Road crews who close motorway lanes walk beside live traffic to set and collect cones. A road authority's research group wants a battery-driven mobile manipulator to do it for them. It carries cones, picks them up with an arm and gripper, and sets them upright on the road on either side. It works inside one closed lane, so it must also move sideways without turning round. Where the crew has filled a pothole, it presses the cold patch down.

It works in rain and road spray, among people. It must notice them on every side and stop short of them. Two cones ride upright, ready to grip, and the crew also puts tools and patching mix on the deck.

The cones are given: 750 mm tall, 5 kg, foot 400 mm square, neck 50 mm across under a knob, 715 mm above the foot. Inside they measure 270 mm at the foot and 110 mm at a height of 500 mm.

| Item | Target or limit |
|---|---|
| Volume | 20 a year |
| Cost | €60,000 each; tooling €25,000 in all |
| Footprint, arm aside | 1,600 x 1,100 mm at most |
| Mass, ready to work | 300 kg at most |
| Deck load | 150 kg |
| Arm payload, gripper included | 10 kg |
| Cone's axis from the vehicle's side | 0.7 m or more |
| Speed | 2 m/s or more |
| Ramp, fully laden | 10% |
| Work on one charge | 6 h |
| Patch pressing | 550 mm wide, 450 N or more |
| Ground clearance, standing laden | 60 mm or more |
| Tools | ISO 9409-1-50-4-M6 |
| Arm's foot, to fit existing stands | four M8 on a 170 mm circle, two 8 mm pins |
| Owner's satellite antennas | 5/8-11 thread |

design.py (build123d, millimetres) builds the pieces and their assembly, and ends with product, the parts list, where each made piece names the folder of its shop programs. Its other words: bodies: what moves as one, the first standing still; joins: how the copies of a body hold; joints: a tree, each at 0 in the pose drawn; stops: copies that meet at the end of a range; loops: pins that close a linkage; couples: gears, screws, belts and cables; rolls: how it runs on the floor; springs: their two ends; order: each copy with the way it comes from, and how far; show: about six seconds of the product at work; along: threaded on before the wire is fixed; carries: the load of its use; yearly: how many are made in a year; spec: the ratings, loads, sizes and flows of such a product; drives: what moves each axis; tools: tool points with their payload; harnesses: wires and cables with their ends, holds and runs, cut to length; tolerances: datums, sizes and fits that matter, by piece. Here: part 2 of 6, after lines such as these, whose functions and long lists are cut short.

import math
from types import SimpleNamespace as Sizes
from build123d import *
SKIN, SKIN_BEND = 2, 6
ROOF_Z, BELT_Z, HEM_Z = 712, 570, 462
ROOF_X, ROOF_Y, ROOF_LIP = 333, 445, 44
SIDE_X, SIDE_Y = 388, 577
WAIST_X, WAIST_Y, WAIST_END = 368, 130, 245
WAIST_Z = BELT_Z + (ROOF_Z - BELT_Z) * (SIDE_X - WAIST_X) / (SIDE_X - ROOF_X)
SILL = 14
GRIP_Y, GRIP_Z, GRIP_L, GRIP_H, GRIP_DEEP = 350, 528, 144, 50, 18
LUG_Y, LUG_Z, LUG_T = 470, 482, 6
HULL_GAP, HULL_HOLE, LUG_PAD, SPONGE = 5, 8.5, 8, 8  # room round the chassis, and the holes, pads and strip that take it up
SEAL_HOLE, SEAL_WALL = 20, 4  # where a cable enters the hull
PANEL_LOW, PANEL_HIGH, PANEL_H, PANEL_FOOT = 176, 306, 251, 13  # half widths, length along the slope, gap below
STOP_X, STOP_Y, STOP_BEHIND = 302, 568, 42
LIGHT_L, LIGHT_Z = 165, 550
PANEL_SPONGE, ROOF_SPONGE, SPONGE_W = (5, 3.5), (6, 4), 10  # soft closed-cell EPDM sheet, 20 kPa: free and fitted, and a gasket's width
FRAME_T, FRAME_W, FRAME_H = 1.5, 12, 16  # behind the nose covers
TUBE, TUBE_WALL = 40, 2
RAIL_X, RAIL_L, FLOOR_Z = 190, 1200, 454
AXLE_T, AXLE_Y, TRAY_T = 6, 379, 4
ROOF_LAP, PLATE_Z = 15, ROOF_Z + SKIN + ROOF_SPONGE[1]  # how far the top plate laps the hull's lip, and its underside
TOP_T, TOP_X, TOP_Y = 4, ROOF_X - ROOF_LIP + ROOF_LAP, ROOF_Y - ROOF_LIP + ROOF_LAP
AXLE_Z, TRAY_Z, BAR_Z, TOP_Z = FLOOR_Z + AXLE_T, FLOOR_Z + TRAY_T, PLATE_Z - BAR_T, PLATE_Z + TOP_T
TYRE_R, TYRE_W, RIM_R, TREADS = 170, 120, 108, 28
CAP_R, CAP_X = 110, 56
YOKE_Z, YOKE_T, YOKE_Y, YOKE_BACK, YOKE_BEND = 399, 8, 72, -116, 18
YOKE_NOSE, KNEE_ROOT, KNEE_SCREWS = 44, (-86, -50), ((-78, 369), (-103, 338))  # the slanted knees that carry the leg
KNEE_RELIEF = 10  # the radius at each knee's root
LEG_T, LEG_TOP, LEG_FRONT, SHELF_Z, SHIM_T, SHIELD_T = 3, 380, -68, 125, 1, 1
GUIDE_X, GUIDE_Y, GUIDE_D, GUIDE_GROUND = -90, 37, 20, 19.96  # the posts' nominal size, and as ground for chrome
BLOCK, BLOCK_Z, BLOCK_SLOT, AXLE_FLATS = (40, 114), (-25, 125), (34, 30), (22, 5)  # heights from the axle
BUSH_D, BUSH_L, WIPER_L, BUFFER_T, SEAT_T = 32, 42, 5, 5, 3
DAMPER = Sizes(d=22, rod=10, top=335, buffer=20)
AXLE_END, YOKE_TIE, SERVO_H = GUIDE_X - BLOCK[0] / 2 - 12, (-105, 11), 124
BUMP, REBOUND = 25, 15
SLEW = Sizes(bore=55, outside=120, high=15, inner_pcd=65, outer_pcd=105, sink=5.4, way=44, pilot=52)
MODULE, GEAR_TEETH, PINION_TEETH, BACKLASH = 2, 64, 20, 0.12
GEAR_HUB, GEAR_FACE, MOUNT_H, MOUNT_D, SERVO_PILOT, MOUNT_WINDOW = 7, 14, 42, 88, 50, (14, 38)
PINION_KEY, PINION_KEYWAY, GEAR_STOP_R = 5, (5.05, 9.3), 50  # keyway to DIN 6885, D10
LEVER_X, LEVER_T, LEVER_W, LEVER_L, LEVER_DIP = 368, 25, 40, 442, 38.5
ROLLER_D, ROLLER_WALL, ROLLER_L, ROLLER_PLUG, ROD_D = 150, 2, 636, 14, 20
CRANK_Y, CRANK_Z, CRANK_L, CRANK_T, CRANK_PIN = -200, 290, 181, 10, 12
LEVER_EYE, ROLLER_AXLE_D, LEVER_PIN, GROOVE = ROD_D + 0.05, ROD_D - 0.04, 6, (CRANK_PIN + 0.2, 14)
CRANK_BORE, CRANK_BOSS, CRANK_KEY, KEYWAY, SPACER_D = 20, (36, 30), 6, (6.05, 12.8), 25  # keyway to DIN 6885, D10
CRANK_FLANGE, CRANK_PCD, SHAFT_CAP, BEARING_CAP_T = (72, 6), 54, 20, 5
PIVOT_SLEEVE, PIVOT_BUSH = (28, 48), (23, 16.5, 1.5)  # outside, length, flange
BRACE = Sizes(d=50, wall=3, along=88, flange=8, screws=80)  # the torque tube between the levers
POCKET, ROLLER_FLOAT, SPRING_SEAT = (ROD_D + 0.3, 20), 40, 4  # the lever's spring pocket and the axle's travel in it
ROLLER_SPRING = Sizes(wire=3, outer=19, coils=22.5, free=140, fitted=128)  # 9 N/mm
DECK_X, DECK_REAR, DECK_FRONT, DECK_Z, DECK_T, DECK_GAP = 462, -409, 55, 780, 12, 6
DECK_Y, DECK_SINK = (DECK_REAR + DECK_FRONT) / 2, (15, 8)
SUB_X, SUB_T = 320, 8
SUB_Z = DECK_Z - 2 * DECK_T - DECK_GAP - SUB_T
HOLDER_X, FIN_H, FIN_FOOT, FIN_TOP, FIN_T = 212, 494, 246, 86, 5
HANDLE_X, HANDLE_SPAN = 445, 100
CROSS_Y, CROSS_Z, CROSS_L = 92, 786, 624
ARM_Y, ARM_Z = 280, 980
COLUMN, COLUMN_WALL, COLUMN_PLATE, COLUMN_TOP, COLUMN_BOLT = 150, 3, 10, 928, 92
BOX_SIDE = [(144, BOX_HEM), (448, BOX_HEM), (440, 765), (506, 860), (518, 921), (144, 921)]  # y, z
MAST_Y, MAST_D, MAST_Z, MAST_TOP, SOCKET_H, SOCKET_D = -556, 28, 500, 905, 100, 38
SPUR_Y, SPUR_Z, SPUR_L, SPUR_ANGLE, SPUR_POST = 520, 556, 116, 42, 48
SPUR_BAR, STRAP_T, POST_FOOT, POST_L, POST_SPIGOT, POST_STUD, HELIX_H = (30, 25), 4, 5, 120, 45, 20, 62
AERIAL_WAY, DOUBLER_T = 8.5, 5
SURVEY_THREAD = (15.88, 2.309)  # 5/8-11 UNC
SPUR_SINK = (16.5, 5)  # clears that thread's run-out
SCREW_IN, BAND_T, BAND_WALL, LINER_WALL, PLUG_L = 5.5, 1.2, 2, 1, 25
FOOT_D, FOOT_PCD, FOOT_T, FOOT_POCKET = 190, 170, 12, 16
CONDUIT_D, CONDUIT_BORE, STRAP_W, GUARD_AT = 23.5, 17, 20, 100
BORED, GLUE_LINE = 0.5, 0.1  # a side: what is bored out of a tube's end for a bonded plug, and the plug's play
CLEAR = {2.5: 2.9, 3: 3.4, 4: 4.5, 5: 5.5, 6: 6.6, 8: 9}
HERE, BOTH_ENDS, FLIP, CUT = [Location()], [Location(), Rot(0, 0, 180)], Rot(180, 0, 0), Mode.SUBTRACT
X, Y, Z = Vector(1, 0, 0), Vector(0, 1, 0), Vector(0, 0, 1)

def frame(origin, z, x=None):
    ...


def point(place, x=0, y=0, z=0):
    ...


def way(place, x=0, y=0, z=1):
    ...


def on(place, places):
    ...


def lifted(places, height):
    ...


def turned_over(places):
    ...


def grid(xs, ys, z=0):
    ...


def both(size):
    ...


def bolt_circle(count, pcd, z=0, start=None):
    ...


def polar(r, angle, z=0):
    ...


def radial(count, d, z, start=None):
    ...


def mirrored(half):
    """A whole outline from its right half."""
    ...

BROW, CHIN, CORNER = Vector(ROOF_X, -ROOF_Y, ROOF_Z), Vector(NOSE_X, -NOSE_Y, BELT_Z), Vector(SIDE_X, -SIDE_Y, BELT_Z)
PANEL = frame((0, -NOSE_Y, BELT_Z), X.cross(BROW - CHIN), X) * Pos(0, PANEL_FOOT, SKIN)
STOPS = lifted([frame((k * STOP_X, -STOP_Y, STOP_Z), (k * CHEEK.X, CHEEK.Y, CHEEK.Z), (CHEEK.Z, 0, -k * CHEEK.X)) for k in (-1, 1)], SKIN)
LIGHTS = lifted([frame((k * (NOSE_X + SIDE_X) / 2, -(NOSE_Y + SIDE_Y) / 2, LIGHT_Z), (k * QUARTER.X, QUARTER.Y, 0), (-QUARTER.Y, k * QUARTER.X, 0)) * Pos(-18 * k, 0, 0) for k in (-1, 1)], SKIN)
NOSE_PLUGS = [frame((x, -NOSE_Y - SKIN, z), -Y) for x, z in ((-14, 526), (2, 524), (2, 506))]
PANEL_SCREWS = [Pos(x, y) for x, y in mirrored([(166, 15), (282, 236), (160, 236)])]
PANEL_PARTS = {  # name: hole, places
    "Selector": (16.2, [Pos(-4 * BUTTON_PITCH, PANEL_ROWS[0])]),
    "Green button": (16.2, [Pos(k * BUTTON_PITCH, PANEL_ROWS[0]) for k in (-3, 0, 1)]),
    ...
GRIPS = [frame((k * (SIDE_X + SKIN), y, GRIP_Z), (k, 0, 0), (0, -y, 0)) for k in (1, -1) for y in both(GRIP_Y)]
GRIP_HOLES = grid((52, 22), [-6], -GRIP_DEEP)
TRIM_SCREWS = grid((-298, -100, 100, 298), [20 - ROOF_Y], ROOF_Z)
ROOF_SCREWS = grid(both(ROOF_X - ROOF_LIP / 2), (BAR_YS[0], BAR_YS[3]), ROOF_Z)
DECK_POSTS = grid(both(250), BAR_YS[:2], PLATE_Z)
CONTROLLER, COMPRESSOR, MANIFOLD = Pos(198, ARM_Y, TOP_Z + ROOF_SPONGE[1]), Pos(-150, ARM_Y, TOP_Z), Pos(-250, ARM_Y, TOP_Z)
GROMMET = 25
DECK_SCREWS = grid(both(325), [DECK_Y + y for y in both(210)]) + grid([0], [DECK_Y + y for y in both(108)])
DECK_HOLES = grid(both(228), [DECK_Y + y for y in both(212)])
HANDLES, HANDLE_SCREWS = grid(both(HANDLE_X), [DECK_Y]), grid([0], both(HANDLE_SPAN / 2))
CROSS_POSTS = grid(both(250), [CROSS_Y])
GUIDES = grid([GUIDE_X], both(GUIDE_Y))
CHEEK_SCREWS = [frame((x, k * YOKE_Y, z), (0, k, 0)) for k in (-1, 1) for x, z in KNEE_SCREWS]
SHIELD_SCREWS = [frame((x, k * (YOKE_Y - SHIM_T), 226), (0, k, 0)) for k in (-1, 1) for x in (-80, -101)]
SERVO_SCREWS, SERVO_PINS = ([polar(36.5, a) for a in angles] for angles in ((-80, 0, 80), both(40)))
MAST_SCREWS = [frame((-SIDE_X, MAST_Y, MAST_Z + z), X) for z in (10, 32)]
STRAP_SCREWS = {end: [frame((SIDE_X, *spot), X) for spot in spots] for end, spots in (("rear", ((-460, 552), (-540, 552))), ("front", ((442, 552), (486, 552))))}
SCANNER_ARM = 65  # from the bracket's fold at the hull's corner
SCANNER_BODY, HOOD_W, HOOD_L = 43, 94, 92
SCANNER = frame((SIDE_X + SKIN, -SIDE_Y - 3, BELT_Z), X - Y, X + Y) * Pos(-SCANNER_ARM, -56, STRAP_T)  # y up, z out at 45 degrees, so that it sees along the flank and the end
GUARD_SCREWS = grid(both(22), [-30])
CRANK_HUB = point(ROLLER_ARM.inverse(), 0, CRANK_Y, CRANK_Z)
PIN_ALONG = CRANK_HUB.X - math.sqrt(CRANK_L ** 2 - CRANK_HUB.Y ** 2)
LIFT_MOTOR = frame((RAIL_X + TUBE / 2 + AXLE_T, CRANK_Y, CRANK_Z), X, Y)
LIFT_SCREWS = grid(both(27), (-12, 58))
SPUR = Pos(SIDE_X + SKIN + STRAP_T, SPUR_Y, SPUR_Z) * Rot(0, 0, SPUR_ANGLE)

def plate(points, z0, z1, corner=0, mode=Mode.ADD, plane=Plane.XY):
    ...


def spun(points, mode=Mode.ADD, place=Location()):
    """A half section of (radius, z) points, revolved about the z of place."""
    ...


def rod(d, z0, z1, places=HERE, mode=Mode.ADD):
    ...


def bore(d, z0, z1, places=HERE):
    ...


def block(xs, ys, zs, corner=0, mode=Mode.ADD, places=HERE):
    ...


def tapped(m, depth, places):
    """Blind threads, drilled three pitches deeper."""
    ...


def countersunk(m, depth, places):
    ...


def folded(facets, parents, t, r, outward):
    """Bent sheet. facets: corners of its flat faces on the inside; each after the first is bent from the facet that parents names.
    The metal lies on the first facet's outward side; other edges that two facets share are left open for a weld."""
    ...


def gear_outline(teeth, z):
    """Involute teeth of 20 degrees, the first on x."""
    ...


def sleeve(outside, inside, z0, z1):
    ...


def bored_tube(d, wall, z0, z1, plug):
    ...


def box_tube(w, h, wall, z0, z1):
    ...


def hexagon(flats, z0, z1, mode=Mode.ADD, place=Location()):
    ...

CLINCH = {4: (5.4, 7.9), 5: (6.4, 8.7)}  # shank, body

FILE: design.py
# ---------------------------------------------------------------- wheel module
def make_yoke():
    """A tapered arm over the tyre; two slim knees slant down from it to the leg."""
    (back, front), edge, bent = KNEE_ROOT, YOKE_Y - YOKE_BEND - 0.5, YOKE_Z - YOKE_BEND - 1
    half = [(YOKE_NOSE, 18), (18, YOKE_NOSE), (front, edge), (front, YOKE_Y), (back, YOKE_Y), (back, edge), (YOKE_BACK + 14, edge), (YOKE_BACK, 36)]
    knee = lambda k: [(x, k * YOKE_Y, z) for x, z in ((front, YOKE_Z), (back, YOKE_Z), (back, bent), (YOKE_BACK, 343), (YOKE_BACK, 331), (YOKE_BACK + 6, 325), (-96, 325), (front, bent))]
    with BuildPart() as yoke:
        folded([[(x, k * y, YOKE_Z) for k in (1, -1) for x, y in half[::k]], knee(1), knee(-1)], [0, 0], YOKE_T, YOKE_BEND, Z)
        bore(2 * KNEE_RELIEF, YOKE_Z, YOKE_Z + YOKE_T, grid([front + KNEE_RELIEF], both(edge)))
        bore(SLEW.pilot + 0.3, YOKE_Z, YOKE_Z + YOKE_T)
        bore(CLEAR[5], YOKE_Z, YOKE_Z + YOKE_T, bolt_circle(4, SLEW.inner_pcd))
        bore(CLEAR[8], YOKE_Z, YOKE_Z + YOKE_T, GUIDES)
        bore(CLEAR[6], YOKE_Z, YOKE_Z + YOKE_T, [Pos(GUIDE_X, 0)])
        bore(CLEAR[8], 0, YOKE_T, CHEEK_SCREWS)
        bore(6.5, YOKE_Z, YOKE_Z + YOKE_T, on(Pos(*YOKE_TIE), grid([0], both(8))))  # cable tie bridge
    return yoke.part


LEG_INSET = LEG_T + SHIM_T


def make_leg():
    y = YOKE_Y - LEG_INSET
    flange = lambda k: [(YOKE_BACK, k * y, SHELF_Z), (YOKE_BACK, k * y, LEG_TOP), (LEG_FRONT, k * y, LEG_TOP), (LEG_FRONT, k * y, SHELF_Z)]
    with BuildPart() as leg:
        folded([[*flange(1)[:2], *flange(-1)[1::-1]], flange(1), flange(-1), [flange(1)[0], flange(1)[3], flange(-1)[3], flange(-1)[0]]], [0, 0, 0], LEG_T, 4, -X)
        block(both(21), (-18 - REBOUND, 18 + BUMP), (-LEG_T, 0), 12, CUT, [frame((YOKE_BACK, 0, TYRE_R), X, Y)])  # way for the axle's end
        bore(CLEAR[8], SHELF_Z - LEG_T, SHELF_Z, GUIDES)
        bore(CLEAR[8], -LEG_INSET, 0, CHEEK_SCREWS)
        bore(4, -LEG_T, 0, SHIELD_SCREWS)
    return leg.part


def make_leg_shim():
    """Between leg and yoke; cut from 0.5 to 1.5 thick, to the gap that folding and coating leave."""
    with BuildPart() as shim:
        slot(*KNEE_SCREWS, 24, 0, SHIM_T)
        bore(CLEAR[8], 0, SHIM_T, [Pos(p.position.X, p.position.Z) for p in CHEEK_SCREWS[:2]])
    return shim.part


def make_leg_shield():
    """Shuts the leg against the tyre's spray."""
    x, y, low, high = LEG_FRONT + 2, YOKE_Y - SHIM_T, SHELF_Z - LEG_T, 324
    flange = lambda k: [(x, k * y, low), (x, k * y, high), (YOKE_BACK + 6, k * y, high), (YOKE_BACK + 6, k * y, low)]
    with BuildPart() as shield:
        folded([[*flange(1)[:2], *flange(-1)[1::-1]], flange(1), flange(-1)], [0, 0], SHIELD_T, 1.5, X)
        block(both(17), (-17 - REBOUND, 22 + BUMP), (0, SHIELD_T), 14, CUT, [frame((x, 0, TYRE_R), X, Y)])
        bore(CLEAR[4], 0, SHIELD_T, SHIELD_SCREWS)
    return shield.part


def make_guide_post():
    """Both ends float in their holes; each screw is tightened with the block run up to it, which sets the posts parallel.
    The chrome brings it to 19.99, which an LM20 ball bush takes."""
    with BuildPart() as post:
        rod(GUIDE_GROUND, SHELF_Z, YOKE_Z)
        tapped(8, 20, [Pos(0, 0, YOKE_Z), Pos(0, 0, SHELF_Z) * FLIP])
    return post.part


BUSH_SEATS = grid([0], both(GUIDE_Y), BLOCK_Z[1]) + turned_over(grid([0], both(GUIDE_Y), BLOCK_Z[0]))
BLOCK_OUTLINE = mirrored([(BLOCK[1] / 2, BLOCK_Z[0]), (BLOCK[1] / 2, BLOCK_Z[1]), (BLOCK_SLOT[0] / 2, BLOCK_Z[1]), (BLOCK_SLOT[0] / 2, BLOCK_SLOT[1])])
DAMPER_Z = TYRE_R + BLOCK_SLOT[1]


def make_axle_block():
    with BuildPart() as slider:
        plate(BLOCK_OUTLINE, *both(BLOCK[0] / 2), plane=Plane.YZ)
        fillet([e for e in slider.edges().filter_by(Axis.X) if abs(e.center().Z - BLOCK_SLOT[1]) < 0.1], 8.5)
        bore(GUIDE_D + 2, *BLOCK_Z, grid([0], both(GUIDE_Y)))
        bore(BUSH_D, -BUSH_L - WIPER_L, 0, BUSH_SEATS)
        bore(ROD_D, *both(BLOCK[0]), [frame((0, 0, 0), X)])
        block((BLOCK[0] / 2 - AXLE_FLATS[1], BLOCK[0]), both(AXLE_FLATS[0] / 2), BLOCK_Z, mode=CUT)  # takes the flats of the axle
        tapped(8, 12, [Pos(0, 0, BLOCK_SLOT[1])])
    return slider.part


def make_damper():
    r, piston = DAMPER.d / 2, (DAMPER_Z + DAMPER.top) / 2
    with BuildPart() as damper:
        spun([(0, DAMPER_Z - 10), (4, DAMPER_Z - 10), (4, DAMPER_Z), (8, DAMPER_Z), (r, DAMPER_Z + 4), (r, DAMPER.top), (0, DAMPER.top)])
        bore(DAMPER.d - 4, piston - BUMP - 12, piston + REBOUND + 14)
        bore(DAMPER.rod + 0.1, piston, DAMPER.top)
    return damper.part


def make_damper_rod():
    r, piston, collar = DAMPER.rod / 2, (DAMPER_Z + DAMPER.top) / 2, DAMPER.top + BUMP + DAMPER.buffer
    with BuildPart() as plunger:
        rod(2 * r, piston, YOKE_Z)
        rod(DAMPER.d - 4.1, piston, piston + 8)
        rod(DAMPER.d, collar, collar + 3)
        tapped(6, 10, [Pos(0, 0, YOKE_Z)])
    return plunger.part


def make_rebound_buffer():
    return sleeve(38, GUIDE_D - 0.5, 0, BUFFER_T)  # it grips its post


def make_hub_stator():
    """z along the axle, outward."""
    shoulder, back = GUIDE_X + BLOCK[0] / 2 - AXLE_FLATS[1], GUIDE_X - BLOCK[0] / 2
    with BuildPart() as stator:
        spun([(0, AXLE_END), (8, AXLE_END), (8, back + 1), (9.97, back + 1), (9.97, shoulder), (14, shoulder), (14, -34), (88, -34), (88, 34), (0, 34)])
        block(both(5), both(15), (shoulder, shoulder + 10), mode=CUT, places=grid(both(15.95), [0]))
    return stator.part


def make_hub_rotor():
    with BuildPart() as rotor:
        spun([(14.1, -50), (40, -50), (96, -42), (102, -52), (RIM_R + 7, -52), (RIM_R + 7, -48), (RIM_R, -48), (RIM_R, 48), (RIM_R + 7, 48), (RIM_R + 7, CAP_X - 2),
              (RIM_R + 4, CAP_X), (0, CAP_X), (0, 34.1), (89, 34.1), (89, -34.1), (14.1, -34.1)])
        bore(5, CAP_X - 10, CAP_X, bolt_circle(3, 50))
    return rotor.part


def make_tyre():
    half, step = TYRE_W / 2, 360 / TREADS
    side = [(RIM_R, 48), (RIM_R + 7, 48), (RIM_R + 10, 55), (135, half), (153, half - 2), (164, half - 11), (169, 34), (TYRE_R, 23), (TYRE_R - 6, 22), (TYRE_R - 6, 17), (TYRE_R, 16)]
    with BuildPart() as tyre:
        spun([*side, *((r, -z) for r, z in reversed(side))])
        with Locations(*[p * Pos(0, 0, k * 46) * Rot(0, -k * 24, 0) for k in (-1, 1) for p in bolt_circle(TREADS, 2 * TYRE_R - 4, start=0)]):
            Box(22, 9, 56, mode=CUT)
        with Locations(*[p * Rot(25, 0, 0) for p in bolt_circle(TREADS, 2 * TYRE_R, start=step / 2)]):
            Box(10, 7, 42, mode=CUT)
    return tyre.part


def make_hub_cap():
    with BuildPart() as cap:
        with BuildSketch():
            Circle(CAP_R)
            with PolarLocations(72, 6, 30):
                SlotOverall(56, 6, mode=CUT)
            with PolarLocations(66, 2):
                Circle(13, mode=CUT)
            Circle(12, mode=CUT)
        extrude(amount=SKIN)
        bore(CLEAR[5], 0, SKIN, bolt_circle(3, 50))
    return cap.part


def make_steering_hub():
    low, pilot, nose, inner = YOKE_Z + YOKE_T, SLEW.bore / 2 - 0.02, SLEW.pilot / 2, SLEW.way / 2
    with BuildPart() as hub:
        spun([(inner + 2, low - 4), (nose - 0.6, low - 4), (nose, low - 3.4), (nose, low), (41, low), (41, AXLE_Z), (pilot, AXLE_Z), (pilot, AXLE_Z + 4.4),
              (pilot - 0.6, AXLE_Z + 5), (inner, AXLE_Z + 5), (inner, low - 2)])
        bore(CLEAR[5], low, AXLE_Z, bolt_circle(4, SLEW.inner_pcd))
    return hub.part


def make_hub_grommet():
    """Lines the mouth where the wheel's cable swings as the wheel steers."""
    r, mouth = SLEW.way / 2, YOKE_Z + YOKE_T - 4
    with BuildPart() as grommet:
        spun([(r - 2, mouth + 12), (r, mouth + 12), (r, mouth + 2), (r + 2, mouth), (r + 3.5, mouth), (r + 3.5, mouth - 2.5), (r, mouth - 2.5), (r - 2, mouth)])
    return grommet.part


def make_hub_seal():
    """Shuts the hub round the wheel's cable."""
    r, top = SLEW.way / 2, AXLE_Z + 5
    with BuildPart() as seal:
        spun([(3.75, top), (r - 3, top - 3), (r - 3, top - 8), (r, top - 8), (r, top), (r + 3, top), (r + 3, top + 2), (3.75, top + 2)])
    return seal.part


def make_slew_outer():
    with BuildPart() as ring:
        spun([(43.1, 0), (SLEW.outside / 2, 0), (SLEW.outside / 2, SLEW.high), (43.1, SLEW.high), (43.1, 11), (46.6, 7.5), (43.1, 4)])
        bore(CLEAR[5], 0, SLEW.high, bolt_circle(8, SLEW.outer_pcd))
        bore(9.5, SLEW.high - SLEW.sink, SLEW.high, bolt_circle(8, SLEW.outer_pcd))
    return ring.part


def make_slew_inner():
    with BuildPart() as ring:
        spun([(SLEW.bore / 2, 0), (43, 0), (43, 4), (46.5, 7.5), (43, 11), (43, SLEW.high), (SLEW.bore / 2, SLEW.high)])
        bore(5, 0, SLEW.high, bolt_circle(8, SLEW.inner_pcd, start=0))
    return ring.part


def make_steering_gear():
    top, pilot = GEAR_HUB + GEAR_FACE, SLEW.bore / 2 - 0.02
    with BuildPart() as gear:
        extrude(gear_outline(GEAR_TEETH, GEAR_HUB), amount=GEAR_FACE)
        spun([(0, -4), (pilot - 0.6, -4), (pilot, -3.4), (pilot, 0), (41, 0), (41, GEAR_HUB), (0, GEAR_HUB)])
        spun([(0, -4), (SLEW.way / 2, -4), (SLEW.way / 2, top - 2), (SLEW.way / 2 + 2, top), (0, top)], CUT)
        bore(CLEAR[5], 0, top, bolt_circle(4, SLEW.inner_pcd, start=0))
        bore(8, GEAR_HUB, top, [Pos(GEAR_STOP_R, 0)])
    return gear.part


PINION_Z, PINION_SCREW = (8, 20, 38), frame((-13, 0, 14), -X)  # hub, teeth and top, above the axle plate


def make_pinion():
    with BuildPart() as pinion:
        extrude(gear_outline(PINION_TEETH, PINION_Z[1]), amount=PINION_Z[2] - PINION_Z[1])
        rod(28, *PINION_Z[:2])
        bore(14, 0, MOUNT_H)
        block((0, PINION_KEYWAY[1]), both(PINION_KEYWAY[0] / 2), (0, MOUNT_H), mode=CUT)
        bore(5, -8, 1, [PINION_SCREW])
    return pinion.part


def make_servo_mount():
    with BuildPart() as mount:
        rod(MOUNT_D, 0, MOUNT_H)
        spun([(0, 0), (SERVO_PILOT / 2, 0), (SERVO_PILOT / 2, MOUNT_H - 0.5), (SERVO_PILOT / 2 + 0.5, MOUNT_H), (0, MOUNT_H)], CUT)
        block((-MOUNT_D, -MOUNT_WINDOW[0]), both(MOUNT_D), (0, MOUNT_WINDOW[1]), mode=CUT)
        bore(CLEAR[5], 0, MOUNT_H, SERVO_SCREWS)
        bore(5.02, 0, 8, SERVO_PINS)
    return mount.part


def make_steering_servo():
    with BuildPart() as servo:
        spun([(7.05, -3), (SERVO_PILOT / 2 - 0.02, -3), (SERVO_PILOT / 2 - 0.02, 0), (MOUNT_D / 2, 0), (MOUNT_D / 2, 8), (30, 8), (30, 52), (28.5, 53), (28.5, 115), (26, 118), (0, 118),
              (0, 20.1), (10.05, 20.1), (10.05, 9.9), (7.05, 9.9)])
        rod(12, 118, SERVO_H)
        bore(CLEAR[5], 0, 8, SERVO_SCREWS)
    return servo.part


def make_servo_shaft():
    with BuildPart() as shaft:
        rod(13.98, PINION_Z[0], MOUNT_H + 10)
        rod(20, MOUNT_H + 10, MOUNT_H + 20)
        block((0, 9), both(PINION_KEY / 2 - 0.02), (10, 35))
    return shaft.part


# ---------------------------------------------------------------- patch roller
# The crank sets the right lever, and the torque tube the left. Down, the crank stands near its dead centre, and a spring in each lever presses the drum on the road:
# 540 N in all, with the chassis risen 4 mm on its own springs.
ROD_HALF = LEVER_X + LEVER_T
LEVER_PIN_AT, POCKET_Z = frame((0, 0, 8), Y), LEVER_T - POCKET[1] / 2
LEVER_SLOT = (PIN_ALONG - 6, math.sqrt(CRANK_HUB.length ** 2 - CRANK_L ** 2) + 2)
SEAT_AT = frame((LEVER_L - ROD_D / 2, 0, POCKET_Z), -X)
POCKET_END = LEVER_L - ROD_D / 2 - SPRING_SEAT - ROLLER_SPRING.fitted
LEVER_SCREWS = grid((154, 247), [0], LEVER_T) + grid([LEVER_L - 10], both(15), LEVER_T)
CAP_SCREWS = bolt_circle(4, 60, 8)
BRACE_SCREWS = grid(both(BRACE.screws / 2), [0])
CRANK_SCREW, CRANK_BOLTS, SHAFT_END = frame((-CRANK_BOSS[0] / 2, 0, -13), -X), bolt_circle(4, CRANK_PCD), Pos(0, 0, LEVER_X - 2.5)


def make_roller_axle():
    with BuildPart() as axle:
        rod(ROLLER_AXLE_D, *both(ROD_HALF - 0.5))
        bore(6.1, *both(ROD_D), [frame((0, 0, z), X) for z in both(LEVER_X + POCKET_Z)])
    return axle.part


def make_pivot_rod():
    with BuildPart() as bar:
        rod(ROD_D, *both(ROD_HALF))
        tapped(6, 9.5, [Pos(0, 0, ROD_HALF), Pos(0, 0, -ROD_HALF) * FLIP])
        bore(LEVER_PIN + 0.02, *both(ROD_D), [side * Pos(0, 0, LEVER_X) * LEVER_PIN_AT for side in (Location(), FLIP)])
    return bar.part


def slot(start, end, width, z0, z1, mode=Mode.ADD):
    with BuildSketch(Plane.XY.offset(z0), mode=Mode.PRIVATE) as sketch:
        SlotCenterPoint((Vector(start) + Vector(end)) / 2, end, width)
    extrude(sketch.sketch, amount=z1 - z0, mode=mode)


POCKET_SLOTS = [((POCKET_END + POCKET[0] / 2 + 1, 0), (LEVER_L, 0), POCKET[0]), ((POCKET_END + 5.5, -10), (POCKET_END + 5.5, 10), 11)]
FLOAT_SLOT = ((LEVER_L - ROLLER_FLOAT, 0), (LEVER_L, 0), POCKET[0])


def make_roller_lever():
    with BuildPart() as lever:
        slot((0, 0), (LEVER_L, 0), LEVER_W, 0, LEVER_T)
        slot((LEVER_SLOT[0], 0), (LEVER_SLOT[1], 0), GROOVE[0], 0, GROOVE[1], CUT)  # the crank's groove
        for pocket in POCKET_SLOTS:
            slot(*pocket, LEVER_T - POCKET[1], LEVER_T, CUT)
        slot(*FLOAT_SLOT, 0, LEVER_T, CUT)
        bore(LEVER_EYE, 0, LEVER_T)
        bore(LEVER_PIN - 0.03, *both(LEVER_W), [LEVER_PIN_AT])
        tapped(4, 7, LEVER_SCREWS)
        tapped(8, 14, on(Pos(BRACE.along, 0), turned_over(BRACE_SCREWS)))
    return lever.part


def make_torque_tube():
    return sleeve(BRACE.d, BRACE.d - 2 * BRACE.wall, *both(LEVER_X - 2))


def make_torque_flange():
    """Slid on the tube and welded in a jig that stands for the levers' faces."""
    with BuildPart() as flange:
        slot(*((x, 0) for x in both(BRACE.screws / 2)), 24, -BRACE.flange, 0)
        rod(BRACE.d + 16, -BRACE.flange, 0)
        fillet([e for e in flange.edges().filter_by(Axis.Z) if abs(e.center().X) < BRACE.d / 2 + 8], 6)
        bore(BRACE.d + 0.4, -BRACE.flange, 0)
        bore(CLEAR[8], -BRACE.flange, 0, BRACE_SCREWS)
    return flange.part


def make_lever_cover():
    with BuildPart() as cover:
        slot(tuple(LEVER_SCREWS[0].position)[:2], (LEVER_L, 0), LEVER_W, 0, SKIN)
        bore(CLEAR[4], -LEVER_T, 0, LEVER_SCREWS)
    return cover.part


def make_spring_seat():
    """Its peg stands in the axle's cross hole."""
    with BuildPart() as seat:
        spun([(0, -10), (2.5, -10), (3, -9.5), (3, 0), (9.5, 0), (9.5, SPRING_SEAT), (0, SPRING_SEAT)])
    return seat.part


def make_roller_drum():
    with BuildPart() as drum:
        bored_tube(ROLLER_D, ROLLER_WALL, *both(ROLLER_L / 2), ROLLER_PLUG)
    return drum.part


def make_pivot_bush():
    outside, length, flange = PIVOT_BUSH
    with BuildPart() as bush:
        rod(outside + 0.04, flange - length, 0)
        rod(30, 0, flange)
        bore(ROD_D + 0.1, flange - length, flange)
    return bush.part


def make_pivot_spacer():
    return sleeve(SPACER_D, SPACER_D - 2 * TUBE_WALL, RAIL_X + PIVOT_SLEEVE[1] / 2 + PIVOT_BUSH[2] + 0.4, LEVER_X)


def make_roller_end():
    plug, rim = ROLLER_D / 2 - ROLLER_WALL + BORED - GLUE_LINE, ROLLER_D / 2 - 0.3
    with BuildPart() as end:
        spun([(18, -8), (plug - 8, -8), (plug - 6, -ROLLER_PLUG), (plug - 1, -ROLLER_PLUG), (plug, 1 - ROLLER_PLUG), (plug, 0), (rim, 0), (rim, 2), (rim - 1, 3),
              (38, 3), (36, 8), (21.5, 8), (20.99, 7.5), (20.99, -4), (18, -4)])
        tapped(4, 8, CAP_SCREWS)
    return end.part


def make_bearing_cap():
    with BuildPart() as cap:
        rod(72, 8, 8 + BEARING_CAP_T)
        bore(34, 8, 8 + BEARING_CAP_T)
        bore(CLEAR[4], 0, BEARING_CAP_T, CAP_SCREWS)
    return cap.part


def make_roller_spacer():
    """Its disc throws grit clear of the bearing."""
    length = LEVER_X - ROLLER_L / 2 - 8.4
    with BuildPart() as spacer:
        spun([(10.1, 0), (13, 0), (13, 19), (26, 21), (26, 26), (25, 27), (13, 27), (13, length), (10.1, length)])
    return spacer.part


def make_crank():
    """It tapers from its hub to its pin."""
    with BuildPart() as crank:
        slot((0, 0), (CRANK_L, 0), 28, 0, CRANK_T)
        rod(CRANK_FLANGE[0], 0, CRANK_T)
        plate([(0, -30), (CRANK_L - 20, -14), (CRANK_L - 20, 14), (0, 30)], 0, CRANK_T)
        fillet([e for e in crank.edges().filter_by(Axis.Z) if 15 < e.center().X < 30], 10)
        bore(CRANK_BOSS[0] + 0.4, 0, CRANK_T)
        bore(CLEAR[6], 0, CRANK_T, CRANK_BOLTS)
        bore(CRANK_PIN - 0.02, 0, CRANK_T, [Pos(CRANK_L, 0)])
    return crank.part


def make_crank_boss():
    zs = (CRANK_T - CRANK_BOSS[1], CRANK_T)
    with BuildPart() as boss:
        rod(CRANK_BOSS[0], *zs)
        rod(CRANK_FLANGE[0], -CRANK_FLANGE[1], 0)
        bore(6, -CRANK_FLANGE[1], 0, CRANK_BOLTS)
        bore(CRANK_BORE, *zs)
        block((0, KEYWAY[1]), both(KEYWAY[0] / 2), zs, mode=CUT)
        bore(5, -10, 1, [CRANK_SCREW])
    return boss.part


def make_shaft_cap():
    """Keeps the crank on the gear motor's shaft, and the wet out of its keyway."""
    r = CRANK_BOSS[0] / 2 - 0.5
    with BuildPart() as cap:
        spun([(0, 0), (r, 0), (r, SHAFT_CAP - 6), (r - 2, SHAFT_CAP - 2), (r - 6, SHAFT_CAP), (0, SHAFT_CAP)])
        bore(CLEAR[6], 0, SHAFT_CAP)
    return cap.part


def make_hanger_post():
    with BuildPart() as post:
        box_tube(TUBE, TUBE, TUBE_WALL, CRANK_Z - 24, FLOOR_Z - TUBE)
    return post.part


def make_motor_hanger():
    with BuildPart() as hanger:
        block(both(40), (-30, FLOOR_Z - CRANK_Z - 10), (-AXLE_T, 0), 6)
        bore(CLEAR[6], -AXLE_T, 0, LIFT_SCREWS)
    return hanger.part

def make_lift_motor():
    nose = LEVER_X - CRANK_BOSS[1] - 4 - LIFT_MOTOR.position.X
    with BuildPart() as motor:
        block(both(34), (-28, 74), (0, 84), 14)
        block(both(36), (-30, 76), (72, 78), 16)  # the gear case's lid, with its screws
        for screw in LIFT_SCREWS:
            hexagon(8, 84, 87.5, place=screw)
        rod(44, 84, nose)
        rod(44, 84, nose + 14, [Pos(0, 47)])
        bore(CRANK_BORE + 0.1, 70, nose)
        bore(26.1, 69.9, 80.1)
        bore(6, 0, 12, LIFT_SCREWS)
    return motor.part


def make_lift_shaft():
    x = LIFT_MOTOR.position.X
    with BuildPart() as shaft:
        rod(26, x + 70, x + 80)
        rod(CRANK_BORE - 0.02, x + 80, SHAFT_END.position.Z)
        block((0, KEYWAY[1] - 0.3), both(CRANK_KEY / 2 - 0.02), (LEVER_X - 2 - CRANK_BOSS[1], LEVER_X - 4))
        bore(6, -14, 0, [SHAFT_END])
    return shaft.part


# ---------------------------------------------------------------- hull
def panel_opening(inset=0):
    (low_x, low_y), (high_x, high_y) = (172, 30), (270, 220)
    lean = (high_x - low_x) / (high_y - low_y)
    aside = inset * math.hypot(1, lean)
    return mirrored([(low_x + inset * lean - aside, low_y + inset), (high_x - inset * lean - aside, high_y - inset)])


def make_nose(rear):
    brow, chin, corner = tuple(BROW), tuple(CHIN), tuple(CORNER)
    left = lambda facet: [(-x, y, z) for x, y, z in facet]
    hem = lambda p: (p[0], p[1], HEM_Z)
    cheek, quarter = [brow, chin, corner], [chin, corner, hem(corner), hem(chin)]
    with BuildPart() as nose:
        folded([mirrored([chin, brow]), mirrored([brow, (ROOF_X - ROOF_LIP, ROOF_LIP - ROOF_Y, ROOF_Z)]), mirrored([hem(chin), chin]), cheek, left(cheek), quarter, left(quarter)],
               [0, 0, 0, 0, 3, 4], SKIN, SKIN_BEND, Z)
        plate(panel_opening(), -SKIN, 0, 8, CUT, Plane(PANEL))  # at the front a service opening
        bore(CLINCH[4][0], -SKIN, 0, on(PANEL, PANEL_SCREWS))
        if rear:
            bore(CLINCH[4][0], 0, SKIN, TRIM_SCREWS)
            bore(22.3, -SKIN, 0, STOPS)
            bore(9.5, -SKIN, 0, NOSE_PLUGS)
            bore(6.5, -SKIN, 0, LIGHTS)
    return nose.part


def make_roof_trim():
    """Caps the nose's lip; its tongue follows the notch of the panel."""
    slope, z = way(PANEL, 0, -1, 0), ROOF_Z + SKIN
    fold = -ROOF_Y - SKIN * math.tan(math.asin(-slope.Z) / 2)
    down = lambda x, far: tuple(Vector(x, fold, z) + slope * far)
    with BuildPart() as trim:
        folded([mirrored([(125, fold, z), (125, 4 - ROOF_Y, z), (ROOF_X - 8, 4 - ROOF_Y, z), (ROOF_X - 8, -TOP_Y, z)]), mirrored([down(125, 0), down(125, 6), down(78, 25)])],
               [0], SKIN, SKIN_BEND + SKIN, Z)
        bore(CLEAR[4], SKIN, 2 * SKIN, TRIM_SCREWS)
    return trim.part


def make_lug_pad():
    return sleeve(15, CLEAR[6], 0, LUG_PAD)


def make_shoulder_panel():
    half = [(SIDE_X, SIDE_Y, BELT_Z), (SIDE_X, WAIST_END, BELT_Z), (WAIST_X, WAIST_Y, WAIST_Z)]
    ridge = [(ROOF_X, -ROOF_Y, ROOF_Z), (ROOF_X, ROOF_Y, ROOF_Z)]
    with BuildPart() as panel:
        folded([[*ridge, *half, *((x, -y, z) for x, y, z in reversed(half))], [*ridge, *((ROOF_X - ROOF_LIP, k * (ROOF_Y - ROOF_LIP), ROOF_Z) for k in (1, -1))]],
               [0], SKIN, SKIN_BEND, X)
        bore(HULL_HOLE, 0, SKIN, ROOF_SCREWS[2:])
    return panel.part


FLANK = [(SIDE_X, -SIDE_Y, BELT_Z), (SIDE_X, -WAIST_END, BELT_Z), (WAIST_X, -WAIST_Y, WAIST_Z), (WAIST_X, WAIST_Y, WAIST_Z), (SIDE_X, WAIST_END, BELT_Z), (SIDE_X, SIDE_Y, BELT_Z)]


def make_skirt(right):
    """Drawn on the right; the left one is turned round."""
    with BuildPart() as skirt:
        folded([[(*a[:2], a[2] - 0.1), (*b[:2], b[2] - 0.1), (*b[:2], HEM_Z), (*a[:2], HEM_Z)] for a, b in zip(FLANK, FLANK[1:])], [0, 1, 2, 3], SKIN, SKIN_BEND, X)
        block(both(GRIP_L / 2 + 0.3), both(GRIP_H / 2 + 0.3), (-SKIN, 0), 6, CUT, GRIPS[:2])
        bore(HULL_HOLE, 0, SKIN, [frame((SIDE_X, y, LUG_Z), X) for y in both(LUG_Y)])
        bore(CLINCH[5][0], 0, SKIN, STRAP_SCREWS["rear"])
        if right:
            bore(CLINCH[5][0], 0, SKIN, STRAP_SCREWS["front"])
        else:
            bore(CLEAR[6], -SKIN, 0, on(Rot(0, 0, 180), MAST_SCREWS))
    return skirt.part


def make_sill():
    with BuildPart() as sill:
        plate([*((x, y) for x, y, _ in FLANK), *((x + SILL + (SIDE_X - x) / 2, y) for x, y, _ in reversed(FLANK))], HEM_Z - SKIN, HEM_Z)
    return sill.part


def make_side_grip():
    with BuildPart() as grip:
        block(both(GRIP_L / 2), both(GRIP_H / 2), (-GRIP_DEEP, 0), 6)
        block(both(GRIP_L / 2 + 5), both(GRIP_H / 2 + 5), (0, 1.5), 8)
        block(both(GRIP_L / 2 - 2), both(GRIP_H / 2 - 2), (SEAL_WALL - GRIP_DEEP, 2), 4, CUT)
        bore(SEAL_HOLE, 0, SEAL_WALL, GRIP_HOLES)
    return grip.part


def panel_blank(t):
    plate(mirrored([(PANEL_LOW, 0), (PANEL_HIGH, PANEL_H), (125, PANEL_H), (78, PANEL_H - 19)]), 0, t, 2)
    bore(CLEAR[4], 0, t, PANEL_SCREWS)


def make_panel_gasket():
    """Bonded round the opening; it takes 0.2 N a mm. Its ears hold the spacers on which the cover stops."""
    with BuildPart() as gasket:
        plate(panel_opening(-SPONGE_W), 0, PANEL_SPONGE[0], 2)
        rod(15, 0, PANEL_SPONGE[0], PANEL_SCREWS)
        plate(panel_opening(), 0, PANEL_SPONGE[0], 8, CUT)
        bore(8.2, 0, PANEL_SPONGE[0], PANEL_SCREWS)
    return gasket.part


def make_panel_frame():
    """Bonded behind a cover, just inside the opening: it keeps the cover's edges straight between the screws."""
    corners, down = [Vector(*p, -FRAME_T) for p in panel_opening(4 + FRAME_T)], Z * (FRAME_T - FRAME_H)
    sides = [(a + (b - a).normalized() * FRAME_H, b - (b - a).normalized() * FRAME_H) for a, b in zip(corners, corners[1:] + corners[:1])]
    with BuildPart() as stiffener:
        folded([[p for side in sides for p in side], *([a, b, b + down, a + down] for a, b in sides)], [0] * 4, FRAME_T, FRAME_T, Z)
        plate(panel_opening(4 + FRAME_W), -FRAME_T, 0, 20, CUT)
    return stiffener.part


def make_front_cover():
    with BuildPart() as cover:
        panel_blank(SKIN)
    return cover.part


def make_control_panel():
    with BuildPart() as panel:
        panel_blank(SKIN)
        for hole, places in PANEL_PARTS.values():
            bore(hole, 0, SKIN, places)
    return panel.part


BEHIND = 20  # how far the panel's parts reach behind its face


def make_panel_part(name):
    """A switch, lamp or socket with a threaded barrel; the panel's face is z = 0."""
    with BuildPart() as part:
        rod(PANEL_PARTS[name][0] - 0.2, -BEHIND if name != "Blanking cap" else -8, 0)
        if name in ("Selector", "Key switch") or name.endswith("button"):
            block(both(12 if name == "Selector" else 10), both(10), (0, 7), 1.5)
        if name.endswith("button"):
            block(both(7.5), both(7.5), (7, 10), 1)
        elif name == "Selector":
            block(both(8), both(2.5), (7, 17), 1)
        elif name == "Key switch":
            rod(14, 7, 10)
            plate(mirrored([(4, 10), (4, 16), (11, 20), (11, 36)]), -1, 1, 1.5, plane=Plane.YZ)
            spare = frame((0, -7, 28), (0, -0.35, 1), (1, -0.3, -0.105))  # the second key hangs from the first
            plate(mirrored([(2, -54), (4, -46), (4, -26), (11, -20), (11, -6), (3, 2)]), -1, 1, 1.5, plane=Plane(spare))
        elif name == "Blanking cap":
            spun([(0, 0), (11, 0), (10, 2.5), (0, 3)])
        elif name in ("Data port", "Main switch"):
            spun([(0, 0), (19, 0), (19, 5), (17, 8), (12, 8), (12, 4), (0, 4)])
            block((17, 26), both(4), (0, 5), 2)
            block(both(7), both(4), (4, 7 if name == "Data port" else 24), 1)
            if name == "Main switch":  # its weather cap stands open
                block(both(4), (17, 28), (2, 5))
                spun([(0, 2), (18, 2), (18, 12), (15, 12), (15, 6), (0, 6)], place=Pos(6, 42))
        elif name == "Charge port":
            spun([(0, 0), (20, 0), (20, 6), (18, 9), (0, 9)])
            block(both(5), (-26, -17), (0, 5), 2)
        elif name == "Voltmeter":
            block(both(24), both(14.5), (0, 4), 1.5)
            block(both(16), both(9), (3, 4), mode=CUT)
        elif name == "Lamp":
            spun([(0, 0), (5.5, 0), (5, 4), (3, 4), (2, 7), (0, 7)])
        elif name == "Radio dome":
            upright = Rot(-way(PANEL).get_angle(Z), 0, 0)
            with BuildSketch(Plane(upright * Rot(90, 0, 0))):
                with BuildLine():
                    Polyline((0, 112), (0, -24), (33, -24), (41, 52), (56, 56), (57, 62))
                    ThreePointArc((57, 62), (38, 98), (0, 112))
                make_face()
            revolve(axis=Axis((0, 0, 0), way(upright)))
            spun([(46, 86), (52, 86), (52, 87), (46, 87)], CUT, upright)  # the cap's seam
            spun([(12, 0), (60, 0), (60, -60), (0, -60), (0, -BEHIND), (12, -BEHIND)], CUT)
    return part.part


def make_stop_button():
    with BuildPart() as button:
        spun([(0, -STOP_BEHIND), (11, -STOP_BEHIND), (11, 1), (14, 1), (14, 8), (10, 9), (10, 14), (16, 15), (16, 22), (13, 26), (0, 28)])
    return button.part


def make_light_strip():
    with BuildPart() as strip:
        block(both(LIGHT_L / 2), both(4), (0, 3), 2)
        rod(6, -6, 0)
    return strip.part


def make_hole_plug():
    with BuildPart() as plug:
        spun([(0, 0), (3.8, 0), (3.8, -6), (4.4, -6), (5.1, -2.6), (5.1, -2.1), (4.65, -2.1), (4.65, 0), (6.5, 0), (6, 1.5), (0, 2)])
    return plug.part


# ---------------------------------------------------------------- what hangs on the hull
def make_scanner_bracket():
    x, fold = SIDE_X + SKIN, SCANNER_ARM
    arm = lambda u, v: point(SCANNER, u, v, -STRAP_T)
    top, low = arm(fold, 50), arm(fold, -28)
    with BuildPart() as bracket:
        folded([[top, low, (x, -566, low.Z), (x, -550, 538), (x, -440, 540), (x, -440, top.Z)],
                [top, low, arm(fold - 10, -28), arm(34, -42), arm(-34, -42), arm(-34, -8), arm(fold - 22, -4), arm(fold - 19, 50)]],
               [0], STRAP_T, SKIN_BEND, X)
        bore(CLEAR[5], SKIN, SKIN + STRAP_T, STRAP_SCREWS["rear"])
        countersunk(4, STRAP_T, on(SCANNER * Pos(0, 0, -STRAP_T), turned_over(GUARD_SCREWS)))
    return bracket.part


def make_scanner_guard():
    """A hood that overhangs the scanner, and a kerb plate under it. Its back narrows to a neck that stands within the 85 degrees which the scanner doesn't sweep."""
    wide, neck, low = HOOD_W / 2, 20, -99
    back = mirrored([(wide, 0, SKIN), (wide, -SCANNER_BODY, SKIN), (neck, -54, SKIN), (neck, low, SKIN)])
    front = lambda y: [(wide, y, HOOD_L - 2), (wide - 2, y, HOOD_L)]
    with BuildPart() as guard:
        folded([back, mirrored([(wide, 0, SKIN), *front(0)]), mirrored([(neck, low, SKIN), (neck, low, 8), (wide, low, 12), *front(low)])], [0, 0], SKIN, 2, -Z)
        bore(CLEAR[4], 0, SKIN, GUARD_SCREWS)
        bore(18, 0, SKIN, SCANNER_PLUGS)
        bore(CLEAR[3], 0, SKIN, [frame((x, 0, 50), Y) for x in both(12)])
    return guard.part


SCANNER_PLUGS = [frame((x, 0, 22), Y, X) for x in (8, -16)]


def make_scanner():
    with BuildPart() as scanner:
        block(both(39), (-80, -SKIN), (-SCANNER_BODY, -3), places=[frame((0, 0, 0), Y, X)])
        for row, radius in ((-1, 12), (0, 6)):
            fillet(scanner.edges().filter_by(Axis.Y).group_by(Axis.Z)[row], radius)
        block(both(12), (-38, -30), (79.4, 80), 1, CUT)  # status window
        spun([(0, SCANNER_BODY), (33, SCANNER_BODY), (33, 52), (28, 56), (22, 89), (18, 93), (0, 93)], place=frame((0, 0, 44), -Y))
        rod(12, -3, 4, SCANNER_PLUGS)
        bore(4, SKIN, SKIN + 8, GUARD_SCREWS)
    return scanner.part


def make_scanner_half(optics):
    whole = make_scanner()
    with BuildPart() as half:
        add(whole)
        split(bisect_by=Plane(origin=(0, -SCANNER_BODY, 0), z_dir=Y), keep=Keep.BOTTOM if optics else Keep.TOP)
    return half.part


def make_mast_socket():
    r = SOCKET_D / 2
    with BuildPart() as socket:
        spun([(0, 0), (r - 1, 0), (r, 1), (r, SOCKET_H - 10), (r + 4, SOCKET_H - 7), (r + 4, SOCKET_H - 1), (r + 3, SOCKET_H), (MAST_D / 2 + 0.6, SOCKET_H),
              (MAST_D / 2 + 0.06, SOCKET_H - 0.6), (MAST_D / 2 + 0.06, SOCKET_H - 45), (0, SOCKET_H - 45)])
        bore(AERIAL_WAY, 0, SOCKET_H)
        tapped(6, 10.5, [frame((r, 0, p.position.Z - MAST_Z), X) for p in MAST_SCREWS])
    return socket.part


def make_mast_collar():
    """Open toward the hull, against which it props the socket."""
    r = SOCKET_D / 2
    with BuildPart() as collar:
        rod(SOCKET_D + 16, 0, 6)
        bore(SOCKET_D + 0.2, 0, 6)
        block((r, 2 * r), both(2 * r), (0, 6), mode=CUT)
        block((0, r), both(12), (0, 6), mode=CUT)
    return collar.part


def make_mast_doubler():
    with BuildPart() as doubler:  # inside the skirt
        plate([(-570, 499), (-440, 499), (-440, 564), (-570, 564)], -SIDE_X, DOUBLER_T - SIDE_X, 5, plane=Plane.YZ)
        bore(CLEAR[6], 0, DOUBLER_T, MAST_SCREWS)
    return doubler.part


def make_mast():
    return sleeve(MAST_D, MAST_D - 4, MAST_Z + SOCKET_H - 45, MAST_TOP)


def make_antenna_stud():
    """Thread: 5/8-11 UNC, as on survey antennas."""
    with BuildPart() as stud:
        spun([(0, -PLUG_L), (MAST_D / 2 - 3, -PLUG_L), (MAST_D / 2 - 2.06, 1 - PLUG_L), (MAST_D / 2 - 2.06, 0), (MAST_D / 2, 0), (MAST_D / 2, 5), (SURVEY_THREAD[0] / 2, 5), (SURVEY_THREAD[0] / 2, 17.5), (6.4, 19), (0, 19)])
        bore(AERIAL_WAY, -PLUG_L, 19)
    return stud.part


def make_antenna_base():
    with BuildPart() as base:
        spun([(SURVEY_THREAD[0] / 2, 5), (8.2, 5), (8.2, 0), (17, 0), (40, 22), (73, 26), (76, 29), (76, 33), (0, 33), (0, 17), (SURVEY_THREAD[0] / 2, 17)])
        spun([(0, -22), (6, -22), (7.5, -20), (7.5, -4), (5.5, -4), (5.5, 26), (0, 26)], place=polar(44, 30))  # capped second socket
    return base.part


def make_radome():
    with BuildPart() as radome:
        with BuildSketch(Plane.XZ):
            with BuildLine():
                Polyline((0, 52), (0, 33), (75, 33), (74, 37))
                ThreePointArc((74, 37), (40, 47.6), (0, 52))
            make_face()
        revolve(axis=Axis.Z)
    return radome.part


def make_spur_plate():
    with BuildPart() as strap:
        plate([(430, SPUR_Z - 18), (548, SPUR_Z - 18), (548, SPUR_Z + 18), (430, SPUR_Z + 18)], SIDE_X + SKIN, SIDE_X + SKIN + STRAP_T, 4, plane=Plane.YZ)
        bore(CLEAR[5], SKIN, SKIN + STRAP_T, STRAP_SCREWS["front"])
    return strap.part


def make_spur():
    half, zs = SPUR_BAR[0] / 2, both(SPUR_BAR[1] / 2)
    slant = half * math.tan(math.radians(SPUR_ANGLE))
    with BuildPart() as spur:
        plate([(slant, half), (-slant, -half), (SPUR_L, -half), (SPUR_L, half)], *zs)
        bore(SURVEY_THREAD[0], *zs, [Pos(SPUR_POST, 0)])
        bore(SPUR_SINK[0], zs[1] - SPUR_SINK[1], zs[1], [Pos(SPUR_POST, 0)])
    return spur.part


POST, POST_SCREW = SPUR * Pos(SPUR_POST, 0, SPUR_BAR[1] / 2 + POST_FOOT), radial(1, MAST_D, 35, -115)[0]
HELIX = POST * Pos(0, 0, POST_L + 5)


def make_front_post():
    """The short mast of the second satellite antenna, whose cable runs down inside it."""
    with BuildPart() as post:
        rod(MAST_D, 0, POST_L)
        bore(MAST_D - 2 * TUBE_WALL, 0, POST_L)
        bore(CLEAR[4], -4, 0, [POST_SCREW])
    return post.part


def make_post_foot():
    """Thread: 5/8-11 UNC, into the spur."""
    r, thread, end = MAST_D / 2 - TUBE_WALL - 0.15, SURVEY_THREAD[0] / 2, -POST_FOOT - POST_STUD
    with BuildPart() as foot:
        spun([(0, end), (6.4, end), (thread, end + 1.5), (thread, -POST_FOOT), (24, -POST_FOOT), (24, -1), (23, 0), (r, 0), (r, POST_SPIGOT - 1), (r - 1, POST_SPIGOT), (0, POST_SPIGOT)])
        bore(AERIAL_WAY, end, POST_SPIGOT)
        bore(4, -MAST_D / 2, 0, [POST_SCREW])
    return foot.part


def make_heading_antenna():
    """With the disc antenna at the opposite corner it gives the robot's heading, at rest too."""
    thread = SURVEY_THREAD[0] / 2
    with BuildPart() as antenna:
        spun([(thread, 5), (8.2, 5), (8.2, 0), (15, 0), (18.5, 14), (18.5, 34), (16.5, 44), (21, 52), (21, HELIX_H - 3), (18, HELIX_H), (0, HELIX_H), (0, 17), (thread, 17)])
    return antenna.part


# ---------------------------------------------------------------- deck
def make_deck_post():
    return sleeve(40, CLEAR[8], 0, SUB_Z - TOP_Z)


def make_deck_pad():
    return sleeve(30, CLEAR[8], 0, DECK_GAP)


def make_rail_post():
    return sleeve(25, CLEAR[6], 0, CROSS_Z - SUB_Z - SUB_T)


def make_sub_plate():
    with BuildPart() as sub:
        block(both(SUB_X), (DECK_REAR - 8, CROSS_Y + 22), (0, SUB_T), 4)
        block(both(215), (DECK_REAR + 45, CROSS_Y - 35), (0, SUB_T), 20, CUT)
        bore(CLEAR[8], 0, SUB_T, lifted(DECK_POSTS, -PLATE_Z))
        bore(6, 0, SUB_T, CROSS_POSTS)
    return sub.part


def make_deck_frame():
    with BuildPart() as lower:
        block(both(DECK_X), (DECK_REAR, DECK_FRONT), (0, DECK_T), 3)
        block(both(208), both(180), (0, DECK_T), 20, CUT, grid(both(226), [DECK_Y]))
        countersunk(8, DECK_T, lifted(DECK_POSTS, DECK_T - PLATE_Z))
        bore(8, 0, DECK_T, DECK_SCREWS)
    return lower.part


def make_deck_plate():
    with BuildPart() as deck:
        block(both(DECK_X), (DECK_REAR, DECK_FRONT), (0, DECK_T), 3)
        bore(CLEAR[8], 0, DECK_T, DECK_SCREWS)
        bore(DECK_SINK[0], DECK_T - DECK_SINK[1], DECK_T, DECK_SCREWS)
        bore(CLEAR[6], 0, DECK_T, DECK_HOLES)
        bore(6, 0, DECK_T, [handle * screw for handle in HANDLES for screw in HANDLE_SCREWS])
    return deck.part


def make_fin(slot_from_top):
    with BuildPart() as fin:
        plate(mirrored([(FIN_FOOT / 2, 0), (FIN_TOP / 2, FIN_H)]), *both(FIN_T / 2))
        fillet(fin.edges().filter_by(Axis.Z).group_by(Axis.Y)[-1], 10)
        block(both(FIN_T / 2 + 0.1), (FIN_H / 2 - 0.1, FIN_H) if slot_from_top else (0, FIN_H / 2 + 0.1), both(FIN_T), mode=CUT)
    return fin.part


def make_tack():
    """A bead in the corner between a fin and the deck."""
    with BuildPart() as tack:
        with BuildSketch():
            with BuildLine():
                crown = ThreePointArc((-11, 0), (0, 8), (11, 0))
                Line(crown @ 0, crown @ 1)
            make_face()
        revolve(axis=Axis.X, revolution_arc=90)
    return tack.part


def make_handle():
    half = HANDLE_SPAN / 2
    with BuildPart() as handle:
        plate(mirrored([(half + 14, 0), (half + 5, 44)]), -11, 11, plane=Plane.YZ)
        fillet(handle.edges().filter_by(Axis.X).group_by(Axis.Z)[-1], 12)
        plate(mirrored([(half - 10, -10), (half - 13, 35)]), -11, 11, 8, CUT, Plane.YZ)
        bore(CLEAR[6], 0, 8, HANDLE_SCREWS)
        bore(11, 8, 44, HANDLE_SCREWS)
    return handle.part


def make_cross_rail():
    with BuildPart() as rail:
        box_tube(TUBE, TUBE, TUBE_WALL, *both(CROSS_L / 2))
        posts = [frame((0, 0, p.position.X), Y) for p in CROSS_POSTS]
        bore(CLEAR[6], -TUBE, 0, posts)
        bore(11, 0, TUBE, posts)
    return rail.part


def make_tube_plug():
    with BuildPart() as plug:
        block(both(TUBE / 2), both(TUBE / 2), (0, 4), 4)
        block(both(TUBE / 2 - TUBE_WALL), both(TUBE / 2 - TUBE_WALL), (-12, 0), TUBE_WALL)
        block(both(15), both(15), (-12, 0), 2, CUT)
    return plug.part


# ---------------------------------------------------------------- pedestal, controller and air supply
RISER_BOLTS = bolt_circle(4, 120, start=0)
COLUMN_PORT = 50  # the arm cable's way, above the top plate
CONTROLLER_REAR = -125
COVER_TAPS = [frame((x, CONTROLLER_REAR, 20), -Y) for x in both(55)]
COVER_BOSS = ARM_Y + CONTROLLER_REAR - BOX_SIDE[0][0]
COVER_SCREWS = on(CONTROLLER, lifted(COVER_TAPS, COVER_BOSS))
CLAMP_EYE = frame((-215, -10, 222), (0, 0.5, 1))  # from the column's foot
HANK = Sizes(x=-112, y=325, z=995, turns=5, pitch=15, half_wide=56, half_high=64, d=14)  # the cables' spare length, coiled beside the arm's foot
HOOK_Z = HANK.z + HANK.half_high - HANK.d / 2 - 1.5 - TOP_Z
CLAMP_Z = 174
CLAMP_SCREWS = [frame((-COLUMN / 2, y, CLAMP_Z), -X) for y in both(30)]


def make_column_foot():
    with BuildPart() as foot:
        block(both(90), both(COLUMN_BOLT + 14), (0, COLUMN_PLATE), 10)
        bore(CLEAR[8], 0, COLUMN_PLATE, grid(both(60), both(COLUMN_BOLT)))
        bore(110, 0, COLUMN_PLATE)
    return foot.part


def make_column():
    with BuildPart() as column:
        box_tube(COLUMN, COLUMN, COLUMN_WALL, COLUMN_PLATE, COLUMN_TOP - COLUMN_PLATE - TOP_Z)
        bore(GROMMET, 0, COLUMN, [frame((0, 0, COLUMN_PORT), X)])
        bore(5, -COLUMN_WALL, 0, CLAMP_SCREWS)
    return column.part


def make_conduit_foot():
    """Holds the conduit's lower end, mouth down, and carries the spare cable on a hook."""
    wall, (x, y, z), hook_y, stem = -COLUMN / 2, CLAMP_EYE.position, HANK.y - ARM_Y, HANK.x + HANK.pitch - 1
    low, high, tip = CLAMP_Z - STRAP_W / 2, CLAMP_Z + STRAP_W / 2, HANK.x - HANK.turns * HANK.pitch
    with BuildPart() as foot:
        block((wall - 6, wall), (-38, hook_y + 11), (low, high), 2)
        plate([(wall, low), (x + 50, low), (x + 16, z - 6), (x + 16, z + 6), (x + 28, z + 6), (x + 60, high), (wall, high)], -y - 7, -y + 7, plane=Plane.XZ)
        rod(CONDUIT_D + 10, *both(STRAP_W / 2), [CLAMP_EYE])
        bore(CONDUIT_D, *both(STRAP_W), [CLAMP_EYE])
        plate([(wall, low), (stem - 2, low), (stem - 2, HOOK_Z - 6), (tip, HOOK_Z - 6), (tip, HOOK_Z), (stem + 7, HOOK_Z), (stem + 7, high), (wall, high)],
              -hook_y - 8, -hook_y + 8, 2, plane=Plane.XZ)
        block(both(2), both(3.5), (-6, 0), mode=CUT, places=grid([HANK.x - HANK.pitch * (k - 0.5) for k in range(HANK.turns + 1)], [hook_y], HOOK_Z))  # slots for the ties
        bore(CLEAR[5], 0, 6, CLAMP_SCREWS)
    return foot.part


def make_column_head():
    with BuildPart() as head:
        block(both(90), both(90), (-COLUMN_PLATE, 0), 10)
        bore(8, -COLUMN_PLATE, 0, RISER_BOLTS)
        bore(90.2, -COLUMN_PLATE, 0)
    return head.part


def make_riser():
    h = ARM_Z - COLUMN_TOP
    with BuildPart() as riser:
        spun([(40, -4), (44, -4), (45, -3), (45, 0), (80, 0), (80, h - 20), (FOOT_D / 2, h - 16), (FOOT_D / 2, h - 1), (FOOT_D / 2 - 1, h), (70, h), (70, 14), (40, 14)])
        bore(CLEAR[8], 0, 14, RISER_BOLTS)
        bore(8, h - 22, h, bolt_circle(4, FOOT_PCD))
        bore(7.98, h - 11, h, FOOT_PINS)
    return riser.part
